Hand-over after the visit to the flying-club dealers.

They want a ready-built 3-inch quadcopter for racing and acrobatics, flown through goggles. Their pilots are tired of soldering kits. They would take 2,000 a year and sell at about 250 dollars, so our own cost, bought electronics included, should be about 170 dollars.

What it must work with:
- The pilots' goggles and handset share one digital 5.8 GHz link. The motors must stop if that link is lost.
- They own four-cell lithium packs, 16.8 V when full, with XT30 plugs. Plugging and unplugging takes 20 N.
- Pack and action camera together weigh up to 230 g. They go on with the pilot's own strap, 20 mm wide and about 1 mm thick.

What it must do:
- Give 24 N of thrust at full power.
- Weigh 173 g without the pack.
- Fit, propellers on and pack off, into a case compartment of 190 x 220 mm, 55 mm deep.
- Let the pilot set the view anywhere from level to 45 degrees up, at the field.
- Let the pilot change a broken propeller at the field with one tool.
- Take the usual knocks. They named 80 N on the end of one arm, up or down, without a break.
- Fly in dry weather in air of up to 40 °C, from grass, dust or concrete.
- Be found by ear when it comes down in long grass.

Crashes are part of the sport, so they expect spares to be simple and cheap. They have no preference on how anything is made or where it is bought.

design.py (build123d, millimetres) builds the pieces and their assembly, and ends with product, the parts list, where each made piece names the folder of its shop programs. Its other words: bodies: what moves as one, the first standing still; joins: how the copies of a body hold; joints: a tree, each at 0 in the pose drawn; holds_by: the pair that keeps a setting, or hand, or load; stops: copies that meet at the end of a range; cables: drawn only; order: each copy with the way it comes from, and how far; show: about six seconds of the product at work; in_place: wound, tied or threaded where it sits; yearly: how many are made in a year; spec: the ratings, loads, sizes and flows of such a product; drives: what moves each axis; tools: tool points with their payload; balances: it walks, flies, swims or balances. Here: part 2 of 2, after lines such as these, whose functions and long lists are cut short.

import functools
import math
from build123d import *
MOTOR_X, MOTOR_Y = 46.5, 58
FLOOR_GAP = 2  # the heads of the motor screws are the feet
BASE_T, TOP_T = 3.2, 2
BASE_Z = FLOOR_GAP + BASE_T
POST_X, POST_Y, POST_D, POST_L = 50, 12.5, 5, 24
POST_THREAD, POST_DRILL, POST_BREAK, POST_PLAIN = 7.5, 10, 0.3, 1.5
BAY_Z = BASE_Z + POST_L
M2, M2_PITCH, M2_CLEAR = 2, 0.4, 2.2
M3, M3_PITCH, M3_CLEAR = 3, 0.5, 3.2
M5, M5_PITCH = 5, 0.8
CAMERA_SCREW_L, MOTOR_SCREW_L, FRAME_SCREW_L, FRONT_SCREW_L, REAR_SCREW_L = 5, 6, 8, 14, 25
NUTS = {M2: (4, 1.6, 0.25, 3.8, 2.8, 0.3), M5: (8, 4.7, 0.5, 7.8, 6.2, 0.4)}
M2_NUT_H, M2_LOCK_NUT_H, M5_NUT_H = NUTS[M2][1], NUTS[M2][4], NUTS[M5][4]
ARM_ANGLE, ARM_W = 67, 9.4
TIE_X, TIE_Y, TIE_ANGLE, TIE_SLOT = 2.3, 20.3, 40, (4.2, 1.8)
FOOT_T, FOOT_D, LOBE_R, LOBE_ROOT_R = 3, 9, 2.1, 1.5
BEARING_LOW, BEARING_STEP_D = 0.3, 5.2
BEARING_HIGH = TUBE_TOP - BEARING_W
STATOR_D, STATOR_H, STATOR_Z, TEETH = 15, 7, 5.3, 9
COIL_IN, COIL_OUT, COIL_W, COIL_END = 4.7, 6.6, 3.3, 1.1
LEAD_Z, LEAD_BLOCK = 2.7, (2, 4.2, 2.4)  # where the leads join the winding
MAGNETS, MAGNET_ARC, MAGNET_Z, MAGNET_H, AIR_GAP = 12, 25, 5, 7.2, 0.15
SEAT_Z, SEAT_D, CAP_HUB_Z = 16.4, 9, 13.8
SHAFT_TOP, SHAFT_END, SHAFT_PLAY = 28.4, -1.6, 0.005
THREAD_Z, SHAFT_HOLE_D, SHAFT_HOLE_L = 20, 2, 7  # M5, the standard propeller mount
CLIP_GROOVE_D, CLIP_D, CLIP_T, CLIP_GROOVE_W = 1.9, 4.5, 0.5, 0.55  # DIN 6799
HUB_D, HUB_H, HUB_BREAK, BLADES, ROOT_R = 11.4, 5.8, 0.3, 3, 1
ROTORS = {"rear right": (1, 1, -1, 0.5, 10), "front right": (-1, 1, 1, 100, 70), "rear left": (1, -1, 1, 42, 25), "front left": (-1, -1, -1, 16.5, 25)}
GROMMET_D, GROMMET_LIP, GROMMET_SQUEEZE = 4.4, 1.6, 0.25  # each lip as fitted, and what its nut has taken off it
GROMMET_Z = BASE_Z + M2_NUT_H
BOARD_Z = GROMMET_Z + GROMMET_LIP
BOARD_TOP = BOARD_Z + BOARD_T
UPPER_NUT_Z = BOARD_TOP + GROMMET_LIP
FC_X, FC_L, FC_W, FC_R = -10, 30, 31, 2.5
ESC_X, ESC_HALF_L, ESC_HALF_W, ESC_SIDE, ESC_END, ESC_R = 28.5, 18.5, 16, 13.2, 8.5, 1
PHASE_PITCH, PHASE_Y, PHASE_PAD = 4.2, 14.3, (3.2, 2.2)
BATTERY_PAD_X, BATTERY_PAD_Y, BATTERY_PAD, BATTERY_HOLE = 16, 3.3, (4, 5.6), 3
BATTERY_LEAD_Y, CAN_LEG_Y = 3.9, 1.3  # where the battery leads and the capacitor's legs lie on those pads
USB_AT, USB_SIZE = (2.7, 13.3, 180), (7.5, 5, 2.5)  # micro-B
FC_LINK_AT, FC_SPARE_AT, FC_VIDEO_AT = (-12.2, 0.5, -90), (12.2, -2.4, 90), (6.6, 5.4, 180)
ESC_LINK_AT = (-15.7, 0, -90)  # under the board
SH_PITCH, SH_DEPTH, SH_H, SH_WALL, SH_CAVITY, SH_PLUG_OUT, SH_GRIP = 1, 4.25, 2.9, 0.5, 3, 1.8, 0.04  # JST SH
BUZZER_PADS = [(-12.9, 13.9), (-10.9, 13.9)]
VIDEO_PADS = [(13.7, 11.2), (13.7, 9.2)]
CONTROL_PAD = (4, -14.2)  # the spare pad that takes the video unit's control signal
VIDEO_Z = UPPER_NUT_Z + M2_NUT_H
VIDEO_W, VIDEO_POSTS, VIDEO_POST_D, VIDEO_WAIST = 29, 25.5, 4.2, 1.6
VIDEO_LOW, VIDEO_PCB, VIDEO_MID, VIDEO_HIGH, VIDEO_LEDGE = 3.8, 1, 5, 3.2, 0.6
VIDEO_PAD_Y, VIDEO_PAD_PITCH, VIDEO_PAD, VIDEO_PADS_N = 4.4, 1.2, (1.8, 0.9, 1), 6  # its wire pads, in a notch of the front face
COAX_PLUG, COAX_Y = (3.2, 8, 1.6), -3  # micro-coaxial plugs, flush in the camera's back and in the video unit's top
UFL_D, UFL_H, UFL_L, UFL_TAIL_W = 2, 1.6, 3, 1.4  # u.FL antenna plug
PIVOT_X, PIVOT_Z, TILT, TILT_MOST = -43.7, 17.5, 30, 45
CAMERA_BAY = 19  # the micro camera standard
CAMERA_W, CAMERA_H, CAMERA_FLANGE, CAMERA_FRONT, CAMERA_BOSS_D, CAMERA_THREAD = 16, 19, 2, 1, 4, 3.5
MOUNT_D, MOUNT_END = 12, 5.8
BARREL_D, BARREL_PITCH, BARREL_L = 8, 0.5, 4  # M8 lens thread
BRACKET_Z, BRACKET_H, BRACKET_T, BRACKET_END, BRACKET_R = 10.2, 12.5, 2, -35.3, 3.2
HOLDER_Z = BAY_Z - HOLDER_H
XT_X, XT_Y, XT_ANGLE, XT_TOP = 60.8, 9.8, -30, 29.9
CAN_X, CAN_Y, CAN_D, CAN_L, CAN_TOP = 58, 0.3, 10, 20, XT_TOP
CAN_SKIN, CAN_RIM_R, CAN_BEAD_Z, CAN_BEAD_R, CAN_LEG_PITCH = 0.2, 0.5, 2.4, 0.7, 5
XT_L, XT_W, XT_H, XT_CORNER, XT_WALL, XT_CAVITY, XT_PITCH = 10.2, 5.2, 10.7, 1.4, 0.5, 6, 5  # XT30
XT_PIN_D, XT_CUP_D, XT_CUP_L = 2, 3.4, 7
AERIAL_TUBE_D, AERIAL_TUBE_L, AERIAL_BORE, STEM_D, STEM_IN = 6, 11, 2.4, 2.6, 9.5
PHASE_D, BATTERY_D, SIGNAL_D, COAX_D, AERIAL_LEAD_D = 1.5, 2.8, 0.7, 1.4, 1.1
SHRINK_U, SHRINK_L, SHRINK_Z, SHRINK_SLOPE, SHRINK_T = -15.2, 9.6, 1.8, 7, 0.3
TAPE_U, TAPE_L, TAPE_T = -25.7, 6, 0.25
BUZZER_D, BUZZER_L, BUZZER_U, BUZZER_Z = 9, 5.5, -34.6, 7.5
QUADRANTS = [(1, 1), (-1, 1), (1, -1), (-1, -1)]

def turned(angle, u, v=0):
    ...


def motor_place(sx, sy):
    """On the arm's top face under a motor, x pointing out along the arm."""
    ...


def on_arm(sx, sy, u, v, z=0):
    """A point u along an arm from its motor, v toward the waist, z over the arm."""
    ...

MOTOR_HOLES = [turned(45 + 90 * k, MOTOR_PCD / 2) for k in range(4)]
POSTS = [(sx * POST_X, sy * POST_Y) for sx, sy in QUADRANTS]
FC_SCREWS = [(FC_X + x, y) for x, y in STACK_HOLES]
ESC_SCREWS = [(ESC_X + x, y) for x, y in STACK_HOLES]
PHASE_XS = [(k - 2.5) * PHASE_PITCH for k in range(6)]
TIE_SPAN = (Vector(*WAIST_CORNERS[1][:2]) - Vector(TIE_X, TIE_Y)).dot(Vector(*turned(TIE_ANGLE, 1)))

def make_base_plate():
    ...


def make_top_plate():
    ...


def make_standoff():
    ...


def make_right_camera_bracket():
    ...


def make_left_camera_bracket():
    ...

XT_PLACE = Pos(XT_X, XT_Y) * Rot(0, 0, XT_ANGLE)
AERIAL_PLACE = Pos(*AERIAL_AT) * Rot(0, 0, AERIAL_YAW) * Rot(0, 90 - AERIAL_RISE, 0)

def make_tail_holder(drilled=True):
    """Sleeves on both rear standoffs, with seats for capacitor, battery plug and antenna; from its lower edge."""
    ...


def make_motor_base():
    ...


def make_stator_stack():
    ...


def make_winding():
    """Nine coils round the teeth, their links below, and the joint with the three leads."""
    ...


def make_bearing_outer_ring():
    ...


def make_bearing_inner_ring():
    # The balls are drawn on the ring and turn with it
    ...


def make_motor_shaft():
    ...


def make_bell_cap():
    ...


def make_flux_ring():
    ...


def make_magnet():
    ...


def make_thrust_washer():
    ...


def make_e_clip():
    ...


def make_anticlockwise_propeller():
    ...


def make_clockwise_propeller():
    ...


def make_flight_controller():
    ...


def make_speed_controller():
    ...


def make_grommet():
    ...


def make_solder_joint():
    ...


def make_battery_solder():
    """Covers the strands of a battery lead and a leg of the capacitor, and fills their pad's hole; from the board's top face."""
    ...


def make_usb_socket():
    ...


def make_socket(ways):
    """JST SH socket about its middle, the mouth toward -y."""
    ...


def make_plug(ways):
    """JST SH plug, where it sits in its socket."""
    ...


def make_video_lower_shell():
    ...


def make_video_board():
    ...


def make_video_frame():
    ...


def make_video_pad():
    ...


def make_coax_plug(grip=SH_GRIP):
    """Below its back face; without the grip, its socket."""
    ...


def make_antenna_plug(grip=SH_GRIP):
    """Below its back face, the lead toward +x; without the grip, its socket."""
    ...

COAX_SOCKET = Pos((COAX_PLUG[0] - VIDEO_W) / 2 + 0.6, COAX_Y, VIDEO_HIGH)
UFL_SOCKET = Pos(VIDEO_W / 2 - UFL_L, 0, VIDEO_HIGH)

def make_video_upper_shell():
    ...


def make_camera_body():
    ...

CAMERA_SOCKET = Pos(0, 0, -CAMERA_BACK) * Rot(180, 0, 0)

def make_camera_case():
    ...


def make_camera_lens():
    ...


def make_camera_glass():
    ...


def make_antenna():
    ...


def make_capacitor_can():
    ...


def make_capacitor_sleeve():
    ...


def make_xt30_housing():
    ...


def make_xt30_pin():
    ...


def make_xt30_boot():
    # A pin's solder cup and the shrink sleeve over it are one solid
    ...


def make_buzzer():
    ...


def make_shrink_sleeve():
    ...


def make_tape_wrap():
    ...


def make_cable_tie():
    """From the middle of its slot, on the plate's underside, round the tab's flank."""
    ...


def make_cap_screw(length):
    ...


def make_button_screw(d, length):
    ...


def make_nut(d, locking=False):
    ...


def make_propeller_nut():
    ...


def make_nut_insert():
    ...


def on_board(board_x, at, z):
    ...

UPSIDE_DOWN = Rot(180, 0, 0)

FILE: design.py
MOTORS = [motor_place(sx, sy) for sx, sy, *_ in ROTORS.values()]
BELLS = [Pos(sx * MOTOR_X, sy * MOTOR_Y, BASE_Z) * Rot(0, 0, bell) for sx, sy, _, _, bell in ROTORS.values()]
HUBS = [(hand, Pos(sx * MOTOR_X, sy * MOTOR_Y, BASE_Z + SEAT_Z) * Rot(0, 0, angle)) for sx, sy, hand, angle, _ in ROTORS.values()]
CAMERA = Pos(PIVOT_X, 0, PIVOT_Z) * Rot(0, TILT - 90, 0)
FC_LINK = on_board(FC_X, FC_LINK_AT, BOARD_TOP + SH_H / 2)
FC_VIDEO = on_board(FC_X, FC_VIDEO_AT, BOARD_TOP + SH_DEPTH / 2) * Rot(-90, 0, 0)
ESC_LINK = on_board(ESC_X, ESC_LINK_AT, BOARD_Z - SH_H / 2)
XT_PINS = [Pos(0, 0, XT_TOP) * XT_PLACE * Pos(way * XT_PITCH / 2, 0) for way in (-1, 1)]
VIDEO_ZS = [VIDEO_Z + sum((VIDEO_LOW, VIDEO_PCB, VIDEO_MID, VIDEO_PCB)[:k]) for k in range(5)]
VIDEO_FRONT, VIDEO_TOP = ESC_X - VIDEO_W / 2, Pos(ESC_X, 0, VIDEO_ZS[4])
VIDEO_JOINTS = [Pos(VIDEO_FRONT, VIDEO_PAD_Y + (k - (VIDEO_PADS_N - 1) / 2) * VIDEO_PAD_PITCH, VIDEO_ZS[2]) for k in range(VIDEO_PADS_N)]
BUZZER = motor_place(-1, 1) * Pos(BUZZER_U, ARM_W / 2, BUZZER_Z - BASE_Z) * Rot(-90, 0, 0)

if __name__ == "__main__":
    standoff, motor_base, stack, winding = make_standoff(), make_motor_base(), make_stator_stack(), make_winding()
    outer_ring, inner_ring, shaft, cap, ring = make_bearing_outer_ring(), make_bearing_inner_ring(), make_motor_shaft(), make_bell_cap(), make_flux_ring()
    magnet, washer, clip, grommet = make_magnet(), make_thrust_washer(), make_e_clip(), make_grommet()
    propeller_nut, nut_insert, stack_nut, lock_nut = make_propeller_nut(), make_nut_insert(), make_nut(M2), make_nut(M2, locking=True)
    anticlockwise, clockwise = make_anticlockwise_propeller(), make_clockwise_propeller()
    motor_screw, fc_screw, esc_screw = make_cap_screw(MOTOR_SCREW_L), make_cap_screw(FRONT_SCREW_L), make_cap_screw(REAR_SCREW_L)
    frame_screw, camera_screw = make_button_screw(M3, FRAME_SCREW_L), make_button_screw(M2, CAMERA_SCREW_L)
    video_pad, coax_plug = make_video_pad(), make_coax_plug()
    link_socket, link_plug, solder, battery_solder, video_board = make_socket(8), make_plug(8), make_solder_joint(), make_battery_solder(), make_video_board()
    pin, boot, sleeve, wrap, tie = make_xt30_pin(), make_xt30_boot(), make_shrink_sleeve(), make_tape_wrap(), make_cable_tie()
    assembly = Compound(children=[
        Pos(0, 0, FLOOR_GAP) * make_base_plate(),  # Base plate-1
        Pos(0, 0, BAY_Z) * make_top_plate(),  # Top plate-1
        *[Pos(x, y, BASE_Z) * standoff for x, y in POSTS],  # Standoff
        *[Pos(x, y, BAY_Z + TOP_T) * frame_screw for x, y in POSTS],  # Top screw
        *[Pos(x, y, FLOOR_GAP) * UPSIDE_DOWN * frame_screw for x, y in POSTS],  # Bottom screw
        *[m * motor_base for m in MOTORS],  # Motor base
        *[m * stack for m in MOTORS],  # Stator stack
        *[m * winding for m in MOTORS],  # Stator winding
        *[m * Pos(0, 0, z) * outer_ring for m in MOTORS for z in (BEARING_LOW, BEARING_HIGH)],  # Bearing outer ring
        *[m * Pos(0, 0, z) * inner_ring for m in MOTORS for z in (BEARING_LOW, BEARING_HIGH)],  # Bearing inner ring
        *[m * Pos(x, y, -BASE_T) * UPSIDE_DOWN * motor_screw for m in MOTORS for x, y in MOTOR_HOLES],  # Motor screw
        *[b * shaft for b in BELLS],  # Motor shaft
        *[b * cap for b in BELLS],  # Bell cap
        *[b * ring for b in BELLS],  # Flux ring
        *[b * Rot(0, 0, 360 * k / MAGNETS) * magnet for b in BELLS for k in range(MAGNETS)],  # Rotor magnet
        *[b * washer for b in BELLS],  # Thrust washer
        *[b * Pos(0, 0, -CLIP_T) * clip for b in BELLS],  # Shaft clip
        *[place * anticlockwise for hand, place in HUBS if hand > 0],  # Anticlockwise propeller
        *[place * clockwise for hand, place in HUBS if hand < 0],  # Clockwise propeller
        *[place * Pos(0, 0, HUB_H) * propeller_nut for _, place in HUBS],  # Propeller nut
        *[place * Pos(0, 0, HUB_H) * nut_insert for _, place in HUBS],  # Propeller nut insert
        *[m * Pos(SHRINK_U, 0, SHRINK_Z) * Rot(0, -SHRINK_SLOPE, 0) * sleeve for m in MOTORS],  # Shrink sleeve
        *[m * Pos(TAPE_U, 0) * wrap for m in MOTORS],  # Tape wrap
        *[Pos(TIE_X, side * TIE_Y, FLOOR_GAP) * Rot(0, 0, side * TIE_ANGLE) * tie for side in (1, -1)],  # Cable tie
        *[Pos(x, y, FLOOR_GAP) * UPSIDE_DOWN * fc_screw for x, y in FC_SCREWS],  # Front stack screw
        *[Pos(x, y, FLOOR_GAP) * UPSIDE_DOWN * esc_screw for x, y in ESC_SCREWS],  # Rear stack screw
        *[Pos(x, y, BASE_Z) * stack_nut for x, y in FC_SCREWS + ESC_SCREWS],  # Stack nut
        *[Pos(x, y, z) * stack_nut for z in (UPPER_NUT_Z, VIDEO_ZS[4] + VIDEO_LEDGE) for x, y in ESC_SCREWS],  # Stack nut
        *[Pos(x, y, UPPER_NUT_Z) * lock_nut for x, y in FC_SCREWS],  # Stack lock nut
        *[Pos(x, y, GROMMET_Z - GROMMET_SQUEEZE) * grommet for x, y in FC_SCREWS + ESC_SCREWS],  # Grommet
        Pos(FC_X, 0, BOARD_Z) * make_flight_controller(),  # Flight controller-1
        Pos(ESC_X, 0, BOARD_Z) * make_speed_controller(),  # Speed controller-1
        on_board(FC_X, USB_AT, BOARD_TOP) * make_usb_socket(),  # USB socket-1
        *[place * link_socket for place in (FC_LINK, ESC_LINK)],  # Link socket
        *[place * link_plug for place in (FC_LINK, ESC_LINK)],  # Link plug
        on_board(FC_X, FC_SPARE_AT, BOARD_TOP + SH_H / 2) * make_socket(6),  # Accessory socket-1
        FC_VIDEO * make_socket(4),  # Video socket-1
        FC_VIDEO * make_plug(4),  # Video plug-1
        *[Pos(ESC_X + x, side * PHASE_Y, BOARD_TOP) * solder for side in (1, -1) for x in PHASE_XS],  # Solder joint
        *[Pos(ESC_X + BATTERY_PAD_X, side * BATTERY_PAD_Y, BOARD_TOP) * battery_solder for side in (1, -1)],  # Battery solder joint
        Pos(ESC_X, 0, VIDEO_ZS[0]) * make_video_lower_shell(),  # Video unit lower shell-1
        *[Pos(ESC_X, 0, VIDEO_ZS[k]) * video_board for k in (1, 3)],  # Video unit board
        Pos(ESC_X, 0, VIDEO_ZS[2]) * make_video_frame(),  # Video unit frame-1
        VIDEO_TOP * make_video_upper_shell(),  # Video unit upper shell-1
        *[place * video_pad for place in VIDEO_JOINTS],  # Video unit pad
        *[place * coax_plug for place in (CAMERA * CAMERA_SOCKET, VIDEO_TOP * COAX_SOCKET)],  # Coax plug
        VIDEO_TOP * UFL_SOCKET * make_antenna_plug(),  # Antenna plug-1
        Pos(-POST_X, POST_Y, BRACKET_Z) * make_right_camera_bracket(),  # Right camera bracket-1
        Pos(-POST_X, -POST_Y, BRACKET_Z) * make_left_camera_bracket(),  # Left camera bracket-1
        CAMERA * make_camera_body(),  # Camera body-1
        CAMERA * make_camera_case(),  # Camera case-1
        CAMERA * make_camera_lens(),  # Camera lens-1
        CAMERA * make_camera_glass(),  # Camera glass-1
        *[CAMERA * Pos(0, side * (CAMERA_BAY / 2 + BRACKET_T)) * Rot(-90 * side, 0, 0) * camera_screw for side in (1, -1)],  # Camera screw
        Pos(0, 0, HOLDER_Z) * make_tail_holder(),  # Tail holder-1
        AERIAL_PLACE * make_antenna(),  # Antenna-1
        Pos(CAN_X, CAN_Y, CAN_TOP - CAN_L) * make_capacitor_can(),  # Capacitor can-1
        Pos(CAN_X, CAN_Y, CAN_TOP - CAN_L) * make_capacitor_sleeve(),  # Capacitor sleeve-1
        Pos(0, 0, XT_TOP) * XT_PLACE * make_xt30_housing(),  # Battery plug-1
        *[place * pin for place in XT_PINS],  # Battery plug pin
        *[place * boot for place in XT_PINS],  # Battery plug boot
        BUZZER * make_buzzer(),  # Buzzer-1
    ])


# ================================================================ wiring
def at(place, x=0, y=0, z=0):
    return tuple((place * Pos(x, y, z)).position)


def cable(d, finish, points, first=None, last=None, start="frame"):
    """A cable through points; it leaves the first one and reaches the last one in the ways given."""
    p = [Vector(*q) for q in points]
    steps = [(b - a).normalized() for a, b in zip(p, p[1:])]
    between = lambda a, b: Vector(a.X + b.X, a.Y + b.Y, a.Z + b.Z if a.Z * b.Z > 1e-6 else 0)  # level at a crest, a trough or a level run
    ways = [Vector(*first) if first else steps[0], *[between(a, b) for a, b in zip(steps, steps[1:])], Vector(*last) if last else steps[-1]]
    return {"d": d, "finish": finish, "through": [[start if k == 0 else "frame", list(q), list(way.normalized())] for k, (q, way) in enumerate(zip(p, ways))]}


def phase_wire(sx, sy, k):
    """Wire k of a motor, from the winding along the arm to its pad; wire 0 lies nearest to the waist."""
    v, lying = (1 - k) * PHASE_D, BASE_Z + PHASE_D / 2 + 0.1
    in_sleeve = lambda along: on_arm(sx, sy, SHRINK_U + along, v, SHRINK_Z + along * math.tan(math.radians(SHRINK_SLOPE)))
    arm = [on_arm(sx, sy, -COIL_OUT - 0.5, v * 0.9, LEAD_Z), in_sleeve(SHRINK_L / 2), in_sleeve(-SHRINK_L / 2),
           on_arm(sx, sy, TAPE_U + 2, v, lying - BASE_Z), on_arm(sx, sy, TAPE_U - TAPE_L / 2, v, lying - BASE_Z)]
    if sx > 0:
        pad = ESC_X + PHASE_XS[3 + k]
        way = [(pad * 0.6 + 12.6, sy * 22.5, lying + 1)]
    else:
        pad = ESC_X + PHASE_XS[2 - k]
        tie = Vector(TIE_X, TIE_Y) + Vector(*turned(TIE_ANGLE, TIE_SPAN - 1.15 - k * PHASE_D))
        way = [(-28.5 - 1.1 * k, sy * (23.2 - 1.2 * k), lying), (-18, sy * (20 - 1.6 * k), lying), (-7 + 0.4 * k, sy * (23.8 - 1.6 * k), lying),
               (tie.X - 5 + 0.6 * k, sy * (25.5 - 1.5 * k), lying), (tie.X, sy * tie.Y, lying), (pad - 8 + 1.1 * k, sy * (20.2 - 0.5 * k), lying + 1 + 0.4 * k)]
    return cable(PHASE_D, "black rubber", arm + way + [(pad, sy * (PHASE_Y + 0.9), BOARD_TOP + 0.9)], last=(0 if sx > 0 else 0.5, -sy, 0.25))


def link_wire(k):
    y, out, lying = (k - 3.5) * SH_PITCH, -SH_DEPTH / 2 - SH_PLUG_OUT + 0.3, BASE_Z + SIGNAL_D / 2 + 0.1
    start, end = at(FC_LINK, -y, out), at(ESC_LINK, -y, out)
    r = (start[2] - lying) / 2
    loop = [(start[0] + x, start[1], lying + r + z) for x, z in (turned(angle, r) for angle in (150, 210, 270))]
    return cable(SIGNAL_D, "black rubber", [start, *loop, (start[0] + 6, start[1], lying), (end[0] - 7, end[1], lying), end], (-1, 0, 0), (1, 0, 0))


def video_wire(n, colour, way):
    """From the flight controller, along way, to pad n of the video unit."""
    return cable(SIGNAL_D + 0.2, f"{colour} plastic", [*way, at(VIDEO_JOINTS[n], z=VIDEO_PAD[2] / 2)], (0, 0, 1), (1, 0, -0.1))


def from_video_plug(k):
    start = at(FC_VIDEO, (k - 1.5) * SH_PITCH, -SH_DEPTH / 2 - SH_PLUG_OUT + 0.3)
    return [start, (start[0] + 2.7, 7.1 - 0.8 * k, 19.4 + 0.45 * k), (6, 6.4 - 1.4 * k, 21.2)]


PAD_X = ESC_X + BATTERY_PAD_X + BATTERY_PAD[0] / 2
ON_PAD, ON_PLATE = BOARD_TOP + BATTERY_D / 2, BASE_Z + COAX_D / 2 + 0.1
CUPS = [at(place, 0, 0, -XT_H - XT_CUP_L) for place in XT_PINS]
DOWN, FORWARD = (0, 0, -1), (-1, 0, 0)

# Rails. Battery: 4S pack on the XT30, 14.0 to 16.8 V, 4 to 6 A hovering, 92 A for a burst of two seconds; 16 AWG leads to the speed controller, 470 uF across them.
# the controllers watch current and heat, the buzzer warns of a flat pack, and unplugging isolates.
#   A suppressor diode on the speed controller clips the surges of switching and braking; its shunt tells all four controllers the current, which they hold to that burst.
#   10 V, 25 mA: the speed controller's regulator for its four gate drivers; 3.3 V, 0.1 A: its step-down converter, for its four controllers.
#   5 V, 1 A: the flight controller's step-down converter, from the battery wire of the link lead; 3.3 V, 0.2 A: its linear regulator, from 5 V or USB by two diodes.
# Motors 1 to 4 (23 A peak): three half bridges each on the speed controller (35 A for ten seconds), three 22 AWG phase wires; back-EMF stands for an encoder, the bridges brake.
# Throttle, current and telemetry: the eight-way link lead. Gyro and barometer: on the flight controller.
# Video unit (battery voltage, 0.5 A): red and black pair; ground, transmit and receive from the four-way plug; control signal on the blue wire; camera and antenna: a plugged coaxial lead each.
#   Its pads, from the right: supply, ground, receive, transmit, signal ground, control signal.
# Buzzer (5 V, 40 mA): a transistor on the flight controller, two wires. There is no stop button: disarming or loss of the link stops all four motors.
cables = [
    *[phase_wire(sx, sy, k) for sx, sy in QUADRANTS for k in range(3)],
    *[link_wire(k) for k in range(8)],
    *[video_wire(n, colour, from_video_plug(k)) for n, k, colour in ((3, 0, "red"), (2, 1, "yellow"), (1, 3, "black"))],
    *[video_wire(n, colour, [(FC_X + x, y, BOARD_TOP), (FC_X + x + 0.8, y - 0.8, 15), (8.5, y - 2.4, 18.6)]) for n, (x, y), colour in zip((5, 4), VIDEO_PADS, ("red", "black"))],
    video_wire(0, "#6f9fd8", [(FC_X + CONTROL_PAD[0], CONTROL_PAD[1], BOARD_TOP), (-6.2, -11.2, 12.6), (-6.6, -2, 12.6), (-7.6, 4, 14.6), (-6.2, 7.8, 19), (-2, 8, 21.8), (2.4, 4.8, 22.8), (7.6, 1, 22)]),
    # The battery leads are silicone, and loop tighter than three diameters. They rise on each side of the capacitor's legs onto the top of their pads.
    cable(BATTERY_D, "red plastic", [CUPS[0], (60, 11.1, 6.1), (60, 6.5, 3.2), (57.9, 3.8, 3.6), (53.5, 3.2, 5.9), (49.6, 3.8, 10.4), (PAD_X, BATTERY_LEAD_Y, ON_PAD)], DOWN, FORWARD),
    cable(BATTERY_D, "black rubber", [CUPS[1], (63.4, 6.6, 6.1), (61, 1.2, 3), (56, -3.8, 4.4), (52.8, -4.6, 7.8), (50, -4.2, 10.6), (PAD_X, -BATTERY_LEAD_Y, ON_PAD)], DOWN, FORWARD),
    *[cable(1, f"{colour} plastic", [(CAN_X, CAN_Y + side * CAN_LEG_PITCH / 2, CAN_TOP - CAN_L), (54.5, side * 1.7, 8.6), (50, side * CAN_LEG_Y, 10), (PAD_X, side * CAN_LEG_Y, BOARD_TOP + 0.6)], (-1, 0, -0.8), FORWARD)
      for side, colour in ((1, "red"), (-1, "black"))],
    # The camera's lead has a loop of slack for the tilt. It is tucked in from the side under the flight controller's edge, outside the screws and clear of the chips.
    cable(COAX_D, "black rubber", [at(CAMERA * CAMERA_SOCKET), (-35, -3, 12.4), (-32, -8.6, 9.4), (-27.4, -12.8, 6.4), (-22, -13.6, ON_PLATE), (3.5, -13.6, ON_PLATE), (8.6, -13, 7.8), (10.8, -11.6, 13),
                                   (10.2, -9.4, 20), (10.4, -5.4, 24.8), at(VIDEO_TOP * COAX_SOCKET, -COAX_PLUG[0] / 2, 0, -COAX_PLUG[2] / 2)], tuple((CAMERA * CAMERA_SOCKET).z_axis.direction), (1, 0, 0), "camera"),
    cable(AERIAL_LEAD_D, "black rubber", [at(AERIAL_PLACE, 0, 0, -STEM_IN), at(AERIAL_PLACE, 0, 0, -AERIAL_TUBE_L - 2), (50.4, -5.7, 19.4), (48.6, -1.8, 20.6), (46.7, 0, 24.8), at(VIDEO_TOP * UFL_SOCKET, UFL_L, 0, -UFL_H / 2)], last=FORWARD),
    *[cable(SIGNAL_D + 0.1, f"{colour} plastic", [(FC_X + x, y, BOARD_TOP), (FC_X + x - 0.7, y + 3, 12.7), (-25 + 1.5 * k, 20.7 + 1.5 * k, 10.8), (-31, 22.6 + 1.5 * k, 8.6 - 1.2 * k), at(BUZZER, 2 - 4 * k, -1)], (0, 0, 1))
      for k, ((x, y), colour) in enumerate(zip(BUZZER_PADS, ("red", "black")))],
]


# ================================================================ product
def named(piece, first, last=None):
    return [f"{piece}-{k}" for k in range(first, (last or first) + 1)]


def thread(male, d, pitch, start, end):
    return {"male": male, "d": d, "pitch": pitch, "from": list(start), "to": list(end)}


UP, BELOW, RIGHT, LEFT = [0, 0, 1], [0, 0, -1], [0, 1, 0], [0, -1, 0]
PROPELLERS = ["Clockwise propeller-1", "Anticlockwise propeller-1", "Anticlockwise propeller-2", "Clockwise propeller-2"]
VIDEO_UNIT = ["Video unit lower shell-1", "Video unit board-1", "Video unit frame-1", "Video unit board-2", "Video unit upper shell-1", *named("Video unit pad", 1, VIDEO_PADS_N)]
CAMERA_UNIT = ["Camera body-1", "Camera case-1", "Camera lens-1", "Camera glass-1"]
BATTERY_PLUG = ["Battery plug-1", *named("Battery plug pin", 1, 2), *named("Battery plug boot", 1, 2)]
SOLDER = named("Solder joint", 1, 12) + named("Battery solder joint", 1, 2)
MOTOR = "brushless outrunner motor 1507, 3800 KV, shaft M5, 16.8 V 23 A, bell balanced to 5 mg"
PROPELLER = "three-blade propeller 3.1 x 4 inch, bore 5, balanced"
PROPELLER_NUT = "flanged nylon-insert lock nut M5, aluminium"
VIDEO = "digital video unit 5.8 GHz, 7.4 to 26.4 V, 8 W"
CAMERA_NAME = "digital FPV camera 19 mm, 2.1 mm lens"
CAPACITOR = "electrolytic capacitor 470 uF 35 V, 10x20"
XT30 = "XT30 plug, male, 30 A"
PAYLOAD_KG = 0.23  # battery and action camera, strapped on by the pilot
THRUST, PLUGGING = 6, 20  # newtons: one rotor at full power; the battery's plug going on or off


def magnets(n):
    return named("Rotor magnet", MAGNETS * (n - 1) + 1, MAGNETS * n)


def propeller_nut_parts(n):
    return [f"Propeller nut-{n}", f"Propeller nut insert-{n}"]


def motor_rotor(n):
    return [*(f"{piece}-{n}" for piece in ("Motor shaft", "Bell cap", "Flux ring", "Thrust washer", "Shaft clip")), *named("Bearing inner ring", 2 * n - 1, 2 * n), *magnets(n)]


def motor(n):
    return [*(f"{piece}-{n}" for piece in ("Motor base", "Stator stack", "Stator winding")), *named("Bearing outer ring", 2 * n - 1, 2 * n), *motor_rotor(n)]


product = {
    "name": "3-inch FPV quadcopter",
    "yearly": 2000,
    "pieces": {
        # An arm breaks at about 120 N on its motor and rings at 150 Hz; the top plate sags 0.6 under full thrust, 2 above the video unit.
        "Base plate": {"folder": "base_plate", "material": "FR4", "finish": "#232424 plastic"},
        "Top plate": {"folder": "top_plate", "material": "FR4", "finish": "#3c3d3b plastic"},
        "Standoff": {"folder": "standoff", "material": "aluminium 6061-T6", "finish": "black anodised",
                     "threads": [thread(False, M3, M3_PITCH, (0, 0, 0), (0, 0, POST_THREAD)), thread(False, M3, M3_PITCH, (0, 0, POST_L), (0, 0, POST_L - POST_THREAD))]},
        "Right camera bracket": {"folder": "right_camera_bracket", "material": "TPU", "finish": "black plastic"},
        "Left camera bracket": {"folder": "left_camera_bracket", "material": "TPU", "finish": "black plastic"},
        "Tail holder": {"folder": "tail_holder", "material": "TPU", "finish": "black plastic"},
        "Flight controller": {"folder": "flight_controller", "material": "FR4", "finish": "black plastic"},
        "Speed controller": {"folder": "speed_controller", "material": "FR4", "finish": "black plastic"},
        # The motors come whole, balanced and tested from a motor plant.
        "Motor base": {"bought": MOTOR, "material": "aluminium", "finish": "black anodised", "grams": 1.2, "threads": [thread(False, M2, M2_PITCH, (x, y, 0), (x, y, FOOT_T)) for x, y in MOTOR_HOLES]},
        "Motor shaft": {"bought": MOTOR, "material": "stainless steel", "finish": "stainless steel", "grams": 2.9, "threads": [thread(True, M5, M5_PITCH, (0, 0, SHAFT_TOP), (0, 0, THREAD_Z))]},
        "Bell cap": {"bought": MOTOR, "material": "aluminium", "finish": "#55585b anodised", "grams": 1},
        "Flux ring": {"bought": MOTOR, "material": "steel", "finish": "#303234 paint", "grams": 3},
        "Stator stack": {"bought": MOTOR, "material": "silicon steel", "finish": "#3d4a3c paint", "grams": 3.9},
        "Stator winding": {"bought": MOTOR, "material": "copper", "finish": "copper", "grams": 1.9},
        "Rotor magnet": {"bought": MOTOR, "material": "neodymium N52H", "finish": "nickel", "grams": 0.21},
        "Bearing outer ring": {"bought": MOTOR, "material": "steel", "finish": "steel", "grams": 0.18},
        "Bearing inner ring": {"bought": MOTOR, "material": "steel", "finish": "steel", "grams": 0.1},
        "Thrust washer": {"bought": MOTOR, "material": "brass", "finish": "brass"},
        "Shaft clip": {"bought": MOTOR, "material": "spring steel", "finish": "blackened steel"},
        # The propellers are catalogue parts, matched to the motor, which the pilot changes after a crash.
        "Anticlockwise propeller": {"bought": f"{PROPELLER}, anticlockwise", "material": "PC", "finish": "clear #8a8884"},
        "Clockwise propeller": {"bought": f"{PROPELLER}, clockwise", "material": "PC", "finish": "clear #8a8884"},
        "Propeller nut": {"bought": PROPELLER_NUT, "material": "aluminium", "finish": "black anodised", "grams": 0.5, "threads": [thread(False, M5, M5_PITCH, (0, 0, 0), (0, 0, NUTS[M5][1]))]},
        "Propeller nut insert": {"bought": PROPELLER_NUT, "material": "PA66", "finish": "#9fb0b4 plastic"},
        # Motor, top and bottom screws and the plain stack nuts go on with thread locker
        "Motor screw": {"bought": f"ISO4762 M2x{MOTOR_SCREW_L}", "finish": "blackened steel"},
        "Front stack screw": {"bought": f"ISO4762 M2x{FRONT_SCREW_L}", "finish": "steel"},
        "Rear stack screw": {"bought": "socket head stack screw, M2, 25 long, threaded to the head", "material": "steel", "finish": "steel",
                             "threads": [thread(True, M2, M2_PITCH, (0, 0, -REAR_SCREW_L), (0, 0, 0))]},
        "Stack nut": {"bought": "ISO4032 M2", "finish": "blackened steel"},
        "Stack lock nut": {"bought": "nylon-insert lock nut M2, 4 across flats, 2.8 high", "material": "steel", "finish": "nickel", "threads": [thread(False, M2, M2_PITCH, (0, 0, 0), (0, 0, M2_LOCK_NUT_H))]},
        "Top screw": {"bought": f"ISO7380 M3x{FRAME_SCREW_L}", "finish": "nickel"},
        "Bottom screw": {"bought": f"ISO7380 M3x{FRAME_SCREW_L}", "finish": "nickel"},
        "Camera screw": {"bought": "button head socket screw M2x5 with thread lock patch", "material": "steel", "finish": "nickel", "threads": [thread(True, M2, M2_PITCH, (0, 0, 0), (0, 0, -CAMERA_SCREW_L))]},
        "Grommet": {"bought": "damping grommet M2 for a 3 mm hole", "material": "silicone", "finish": "black rubber"},
        "USB socket": {"bought": "USB micro-B socket", "material": "stainless steel", "finish": "stainless steel", "grams": 0.2},
        "Link socket": {"bought": "JST SH socket, 8 ways", "material": "PA6", "finish": "#e2cfae plastic", "grams": 0.2},
        "Link plug": {"bought": "JST SH plug, 8 ways", "material": "PA6", "finish": "white plastic", "grams": 0.1},
        "Accessory socket": {"bought": "JST SH socket, 6 ways", "material": "PA6", "finish": "#e2cfae plastic", "grams": 0.15},
        "Video socket": {"bought": "JST SH upright socket, 4 ways", "material": "PA6", "finish": "#e2cfae plastic", "grams": 0.1},
        "Video plug": {"bought": "JST SH plug, 4 ways", "material": "PA6", "finish": "white plastic", "grams": 0.05},
        "Solder joint": {"bought": "solder SAC305", "material": "tin", "finish": "tin", "grams": 0.06},
        "Battery solder joint": {"bought": "solder SAC305, 0.15 g", "material": "tin", "finish": "tin", "grams": 0.15},

        "Video unit lower shell": {"bought": VIDEO, "material": "aluminium", "finish": "aluminium", "grams": 4},
        "Video unit board": {"bought": VIDEO, "material": "FR4", "finish": "#7c8462 plastic", "grams": 3.5},
        "Video unit frame": {"bought": VIDEO, "material": "aluminium", "finish": "aluminium", "grams": 4.5},
        "Video unit upper shell": {"bought": VIDEO, "material": "aluminium", "finish": "aluminium", "grams": 3.5},
        "Video unit pad": {"bought": VIDEO, "material": "tin", "finish": "tin", "grams": 0.01},
        "Coax plug": {"bought": "micro-coaxial plug of the camera's lead", "material": "stainless steel", "finish": "stainless steel", "grams": 0.1},
        "Antenna plug": {"bought": "u.FL plug", "material": "brass", "finish": "gold", "grams": 0.03},
        "Camera body": {"bought": CAMERA_NAME, "material": "aluminium", "finish": "#4a222b anodised", "grams": 1.5,
                        "threads": [thread(False, M2, M2_PITCH, (0, side * CAMERA_BAY / 2, 0), (0, side * (CAMERA_BAY / 2 - CAMERA_THREAD), 0)) for side in (1, -1)]
                        + [thread(False, BARREL_D, BARREL_PITCH, (0, 0, MOUNT_END), (0, 0, MOUNT_END - BARREL_L - 1))]},
        "Camera case": {"bought": CAMERA_NAME, "material": "ABS", "finish": "black plastic", "grams": 2},
        "Camera lens": {"bought": CAMERA_NAME, "material": "aluminium", "finish": "black anodised", "grams": 2.3,
                        "threads": [thread(True, BARREL_D, BARREL_PITCH, (0, 0, MOUNT_END - BARREL_L), (0, 0, MOUNT_END))]},
        "Camera glass": {"bought": CAMERA_NAME, "material": "glass", "finish": "clear #16241a", "grams": 0.2},
        "Antenna": {"bought": "antenna 5.8 GHz, left-hand circular, u.FL", "material": "ABS", "finish": "black plastic", "grams": 2.2},
        "Capacitor can": {"bought": CAPACITOR, "material": "aluminium", "finish": "aluminium", "grams": 2.3},
        "Capacitor sleeve": {"bought": CAPACITOR, "material": "PET", "finish": "black plastic", "grams": 0.1},
        "Battery plug": {"bought": XT30, "material": "PA6", "finish": "#f5a812 plastic", "grams": 0.4},
        "Battery plug pin": {"bought": XT30, "material": "brass", "finish": "gold", "grams": 0.25},
        "Battery plug boot": {"bought": XT30, "material": "brass", "finish": "black rubber", "grams": 0.15},  # a brass cup in a shrink sleeve
        "Buzzer": {"bought": "magnetic buzzer 5 V 40 mA, 9x5.5", "material": "PBT", "finish": "black plastic", "grams": 0.7},
        "Shrink sleeve": {"bought": "heat-shrink sleeve 4 mm", "material": "rubber", "finish": "black rubber"},
        "Tape wrap": {"bought": "cloth tape 6 mm", "material": "fabric", "finish": "black fabric"},
        "Cable tie": {"bought": "subminiature cable tie 1.8 x 71, nylon, 36 N", "material": "PA66", "finish": "black plastic"},
    },
    "bodies": {
        "frame": ["Base plate-1"],
        **{f"{name} rotor": [*motor_rotor(n), PROPELLERS[n - 1], *propeller_nut_parts(n)] for n, name in enumerate(ROTORS, 1)},
        "camera": [*CAMERA_UNIT, *named("Camera screw", 1, 2), "Coax plug-1"],
    },
    "joins": [
        ["Right camera bracket-1", "Standoff-2", "press"], ["Left camera bracket-1", "Standoff-4", "press"],
        *[["Tail holder-1", other, "press"] for other in ("Standoff-1", "Standoff-3", "Antenna-1", "Capacitor sleeve-1")],
        ["Battery plug-1", "Tail holder-1", "snap"],
        *[[socket, "Flight controller-1", "solder"] for socket in ("USB socket-1", "Link socket-1", "Accessory socket-1", "Video socket-1")],
        *[[part, "Speed controller-1", "solder"] for part in ["Link socket-2", *SOLDER]],
        # The plugs are held by their contacts and friction bumps, and pull out by hand
        ["Link plug-1", "Link socket-1", "press"], ["Link plug-2", "Link socket-2", "press"], ["Video plug-1", "Video socket-1", "press"],
        ["Coax plug-1", "Camera case-1", "press"], ["Coax plug-2", "Video unit upper shell-1", "press"], ["Antenna plug-1", "Video unit upper shell-1", "press"],
        *[[wrap, "Base plate-1", "glue"] for wrap in named("Tape wrap", 1, 4)],
        *[[tie, "Base plate-1", "tie"] for tie in named("Cable tie", 1, 2)],
        ["Buzzer-1", "Base plate-1", "glue"],
        ["Camera glass-1", "Camera lens-1", "glue"], ["Camera case-1", "Camera body-1", "glue"],  # the camera comes closed by a ring and screws of its own
    ],
    "joints": [
        *[{"name": name, "type": "hinge", "on": "frame", "moves": f"{name} rotor", "at": [sx * MOTOR_X, sy * MOTOR_Y, BASE_Z + STATOR_Z], "axis": [0, 0, hand]}
          for name, (sx, sy, hand, *_) in ROTORS.items()],
        {"name": "camera tilt", "type": "hinge", "on": "frame", "moves": "camera", "at": [PIVOT_X, 0, PIVOT_Z], "axis": [0, 1, 0], "range": [-58, 63],
         "holds_by": ["Camera screw-1", "Right camera bracket-1"]},  # the left screw clamps its bracket likewise
    ],
    # 3800 rpm/V is 2.5 mN m an ampere: 10 A steady, 23 A peak; 56,000 rpm on 14.8 V without a propeller.
    # The propeller gives its 6 N at 40,000 rpm for 0.052 N m, 22 A. Full throttle on a fresh pack of 30 to 40 milliohms settles at 41,000 rpm and 23 A, never at the unloaded speed.
    "drives": [{"joint": name, "by": [f"Stator stack-{n}", magnets(n)[0]], "rated": 0.025, "peak": 0.058, "speed": 3800 * 14.8 * 6, "brake": False} for n, name in enumerate(ROTORS, 1)],
    # The camera is used from level to 45 degrees up; beyond that it turns on until its lens meets a plate.
    "stops": [{"joint": "camera tilt", "at": -58, "between": ["Camera lens-1", "Base plate-1"]}, {"joint": "camera tilt", "at": 63, "between": ["Camera lens-1", "Top plate-1"]}],
    "tools": [{"on": "Top plate-1", "at": [0, 0, BAY_Z + TOP_T], "payload_kg": PAYLOAD_KG}],
    "balances": True,
    "cables": cables,
    "order": [
        {"put": ["Base plate-1"]},
        *[{"put": motor(n), "from": UP, "travel": 15} for n in range(1, 5)],
        {"put": named("Motor screw", 1, 16), "from": BELOW, "travel": 10},
        {"put": named("Front stack screw", 1, 4) + named("Rear stack screw", 1, 4), "from": BELOW, "travel": 30},
        {"put": named("Stack nut", 1, 8), "from": UP, "travel": 30},
        {"group": "speed controller", "steps": [
            {"put": ["Speed controller-1"]}, {"put": ["Link socket-2"], "from": BELOW, "travel": 5}, {"put": ["Link plug-2"], "from": list(FORWARD), "travel": 8},
            {"put": named("Grommet", 5, 8), "from": UP, "travel": 8}]},
        {"put": ["@speed controller"], "from": UP, "travel": 30},
        {"group": "flight controller", "steps": [
            {"put": ["Flight controller-1"]}, {"put": ["USB socket-1", "Link socket-1", "Accessory socket-1", "Video socket-1"], "from": UP, "travel": 5},
            {"put": named("Grommet", 1, 4), "from": UP, "travel": 8}]},
        {"put": ["@flight controller"], "from": UP, "travel": 30},
        {"put": named("Stack nut", 9, 12) + named("Stack lock nut", 1, 4), "from": UP, "travel": 30},
        {"put": ["Link plug-1"], "from": list(FORWARD), "travel": 8},
        {"put": named("Shrink sleeve", 1, 4), "in_place": "threaded"},
        # Solder is melted in place
        {"put": named("Solder joint", 1, 12), "from": UP, "travel": 8},
        {"put": ["Buzzer-1"], "from": UP, "travel": 15},
        {"put": named("Tape wrap", 1, 4), "in_place": "wound"},
        {"put": named("Cable tie", 1, 2), "in_place": "tied"},
        {"put": named("Standoff", 1, 4), "from": UP, "travel": 30},
        {"put": named("Bottom screw", 1, 4), "from": BELOW, "travel": 12},
        # The loose ends of the plug's leads go down through the window first. One flat ram seats the plug on its floor and the capacitor level with it.
        # The antenna's plug and lead go through the tube first; its stem follows, until the cap meets a forked gauge on the tube's mouth.
        {"group": "tail", "steps": [
            {"put": ["Tail holder-1"]}, {"put": BATTERY_PLUG, "from": UP, "travel": 25}, {"put": ["Capacitor can-1", "Capacitor sleeve-1"], "from": UP, "travel": 25},
            {"put": ["Antenna-1"], "from": list(AERIAL_PLACE.z_axis.direction), "travel": 20}]},
        # The tail is pushed down flush with the standoffs. Only then are leads and legs laid on the battery pads, which are still open from above, and soldered.
        {"put": ["@tail"], "from": UP, "travel": 30},
        {"put": named("Battery solder joint", 1, 2), "from": UP, "travel": 25},
        {"put": VIDEO_UNIT, "from": UP, "travel": 20},
        {"put": named("Stack nut", 13, 16), "from": UP, "travel": 10},
        {"put": ["Video plug-1", "Antenna plug-1"], "from": UP, "travel": 8},
        # Camera and brackets are screwed together on the bench, which sets the brackets level and parallel, and are pushed down onto a gauge block on the base plate.
        {"group": "camera", "steps": [
            {"put": CAMERA_UNIT}, {"put": ["Coax plug-1"], "from": list((CAMERA * CAMERA_SOCKET).z_axis.direction), "travel": 5},
            {"put": ["Right camera bracket-1"], "from": RIGHT, "travel": 10}, {"put": ["Camera screw-1"], "from": RIGHT, "travel": 10},
            {"put": ["Left camera bracket-1"], "from": LEFT, "travel": 10}, {"put": ["Camera screw-2"], "from": LEFT, "travel": 10}]},
        {"put": ["@camera"], "from": UP, "travel": 30},
        {"put": ["Coax plug-2"], "from": UP, "travel": 5},
        {"put": ["Top plate-1"], "from": UP, "travel": 30},
        {"put": named("Top screw", 1, 4), "from": UP, "travel": 10},
        {"put": PROPELLERS, "from": UP, "travel": 20},
        *[{"put": propeller_nut_parts(n), "from": UP, "travel": 12} for n in range(1, 5)],
    ],
    "show": [
        {"move": {"camera tilt": -TILT}, "seconds": 0.7},
        {"move": {"camera tilt": TILT_MOST - TILT}, "seconds": 0.9},
        {"move": {"camera tilt": 0, **{name: 360 for name in ROTORS}}, "seconds": 1.4},
        {"move": {name: 3600 for name in ROTORS}, "seconds": 3, "steady": True},
    ],
    "spec": {"grams": 173, "volts": 16.8,
             "loads": [*[{"on": propeller, "newtons": THRUST, "way": UP} for propeller in PROPELLERS], {"on": "Top plate-1", "newtons": 4 * THRUST, "way": BELOW},
                       *[{"on": "Battery plug-1", "newtons": PLUGGING, "way": way} for way in (BELOW, UP)]]},
}
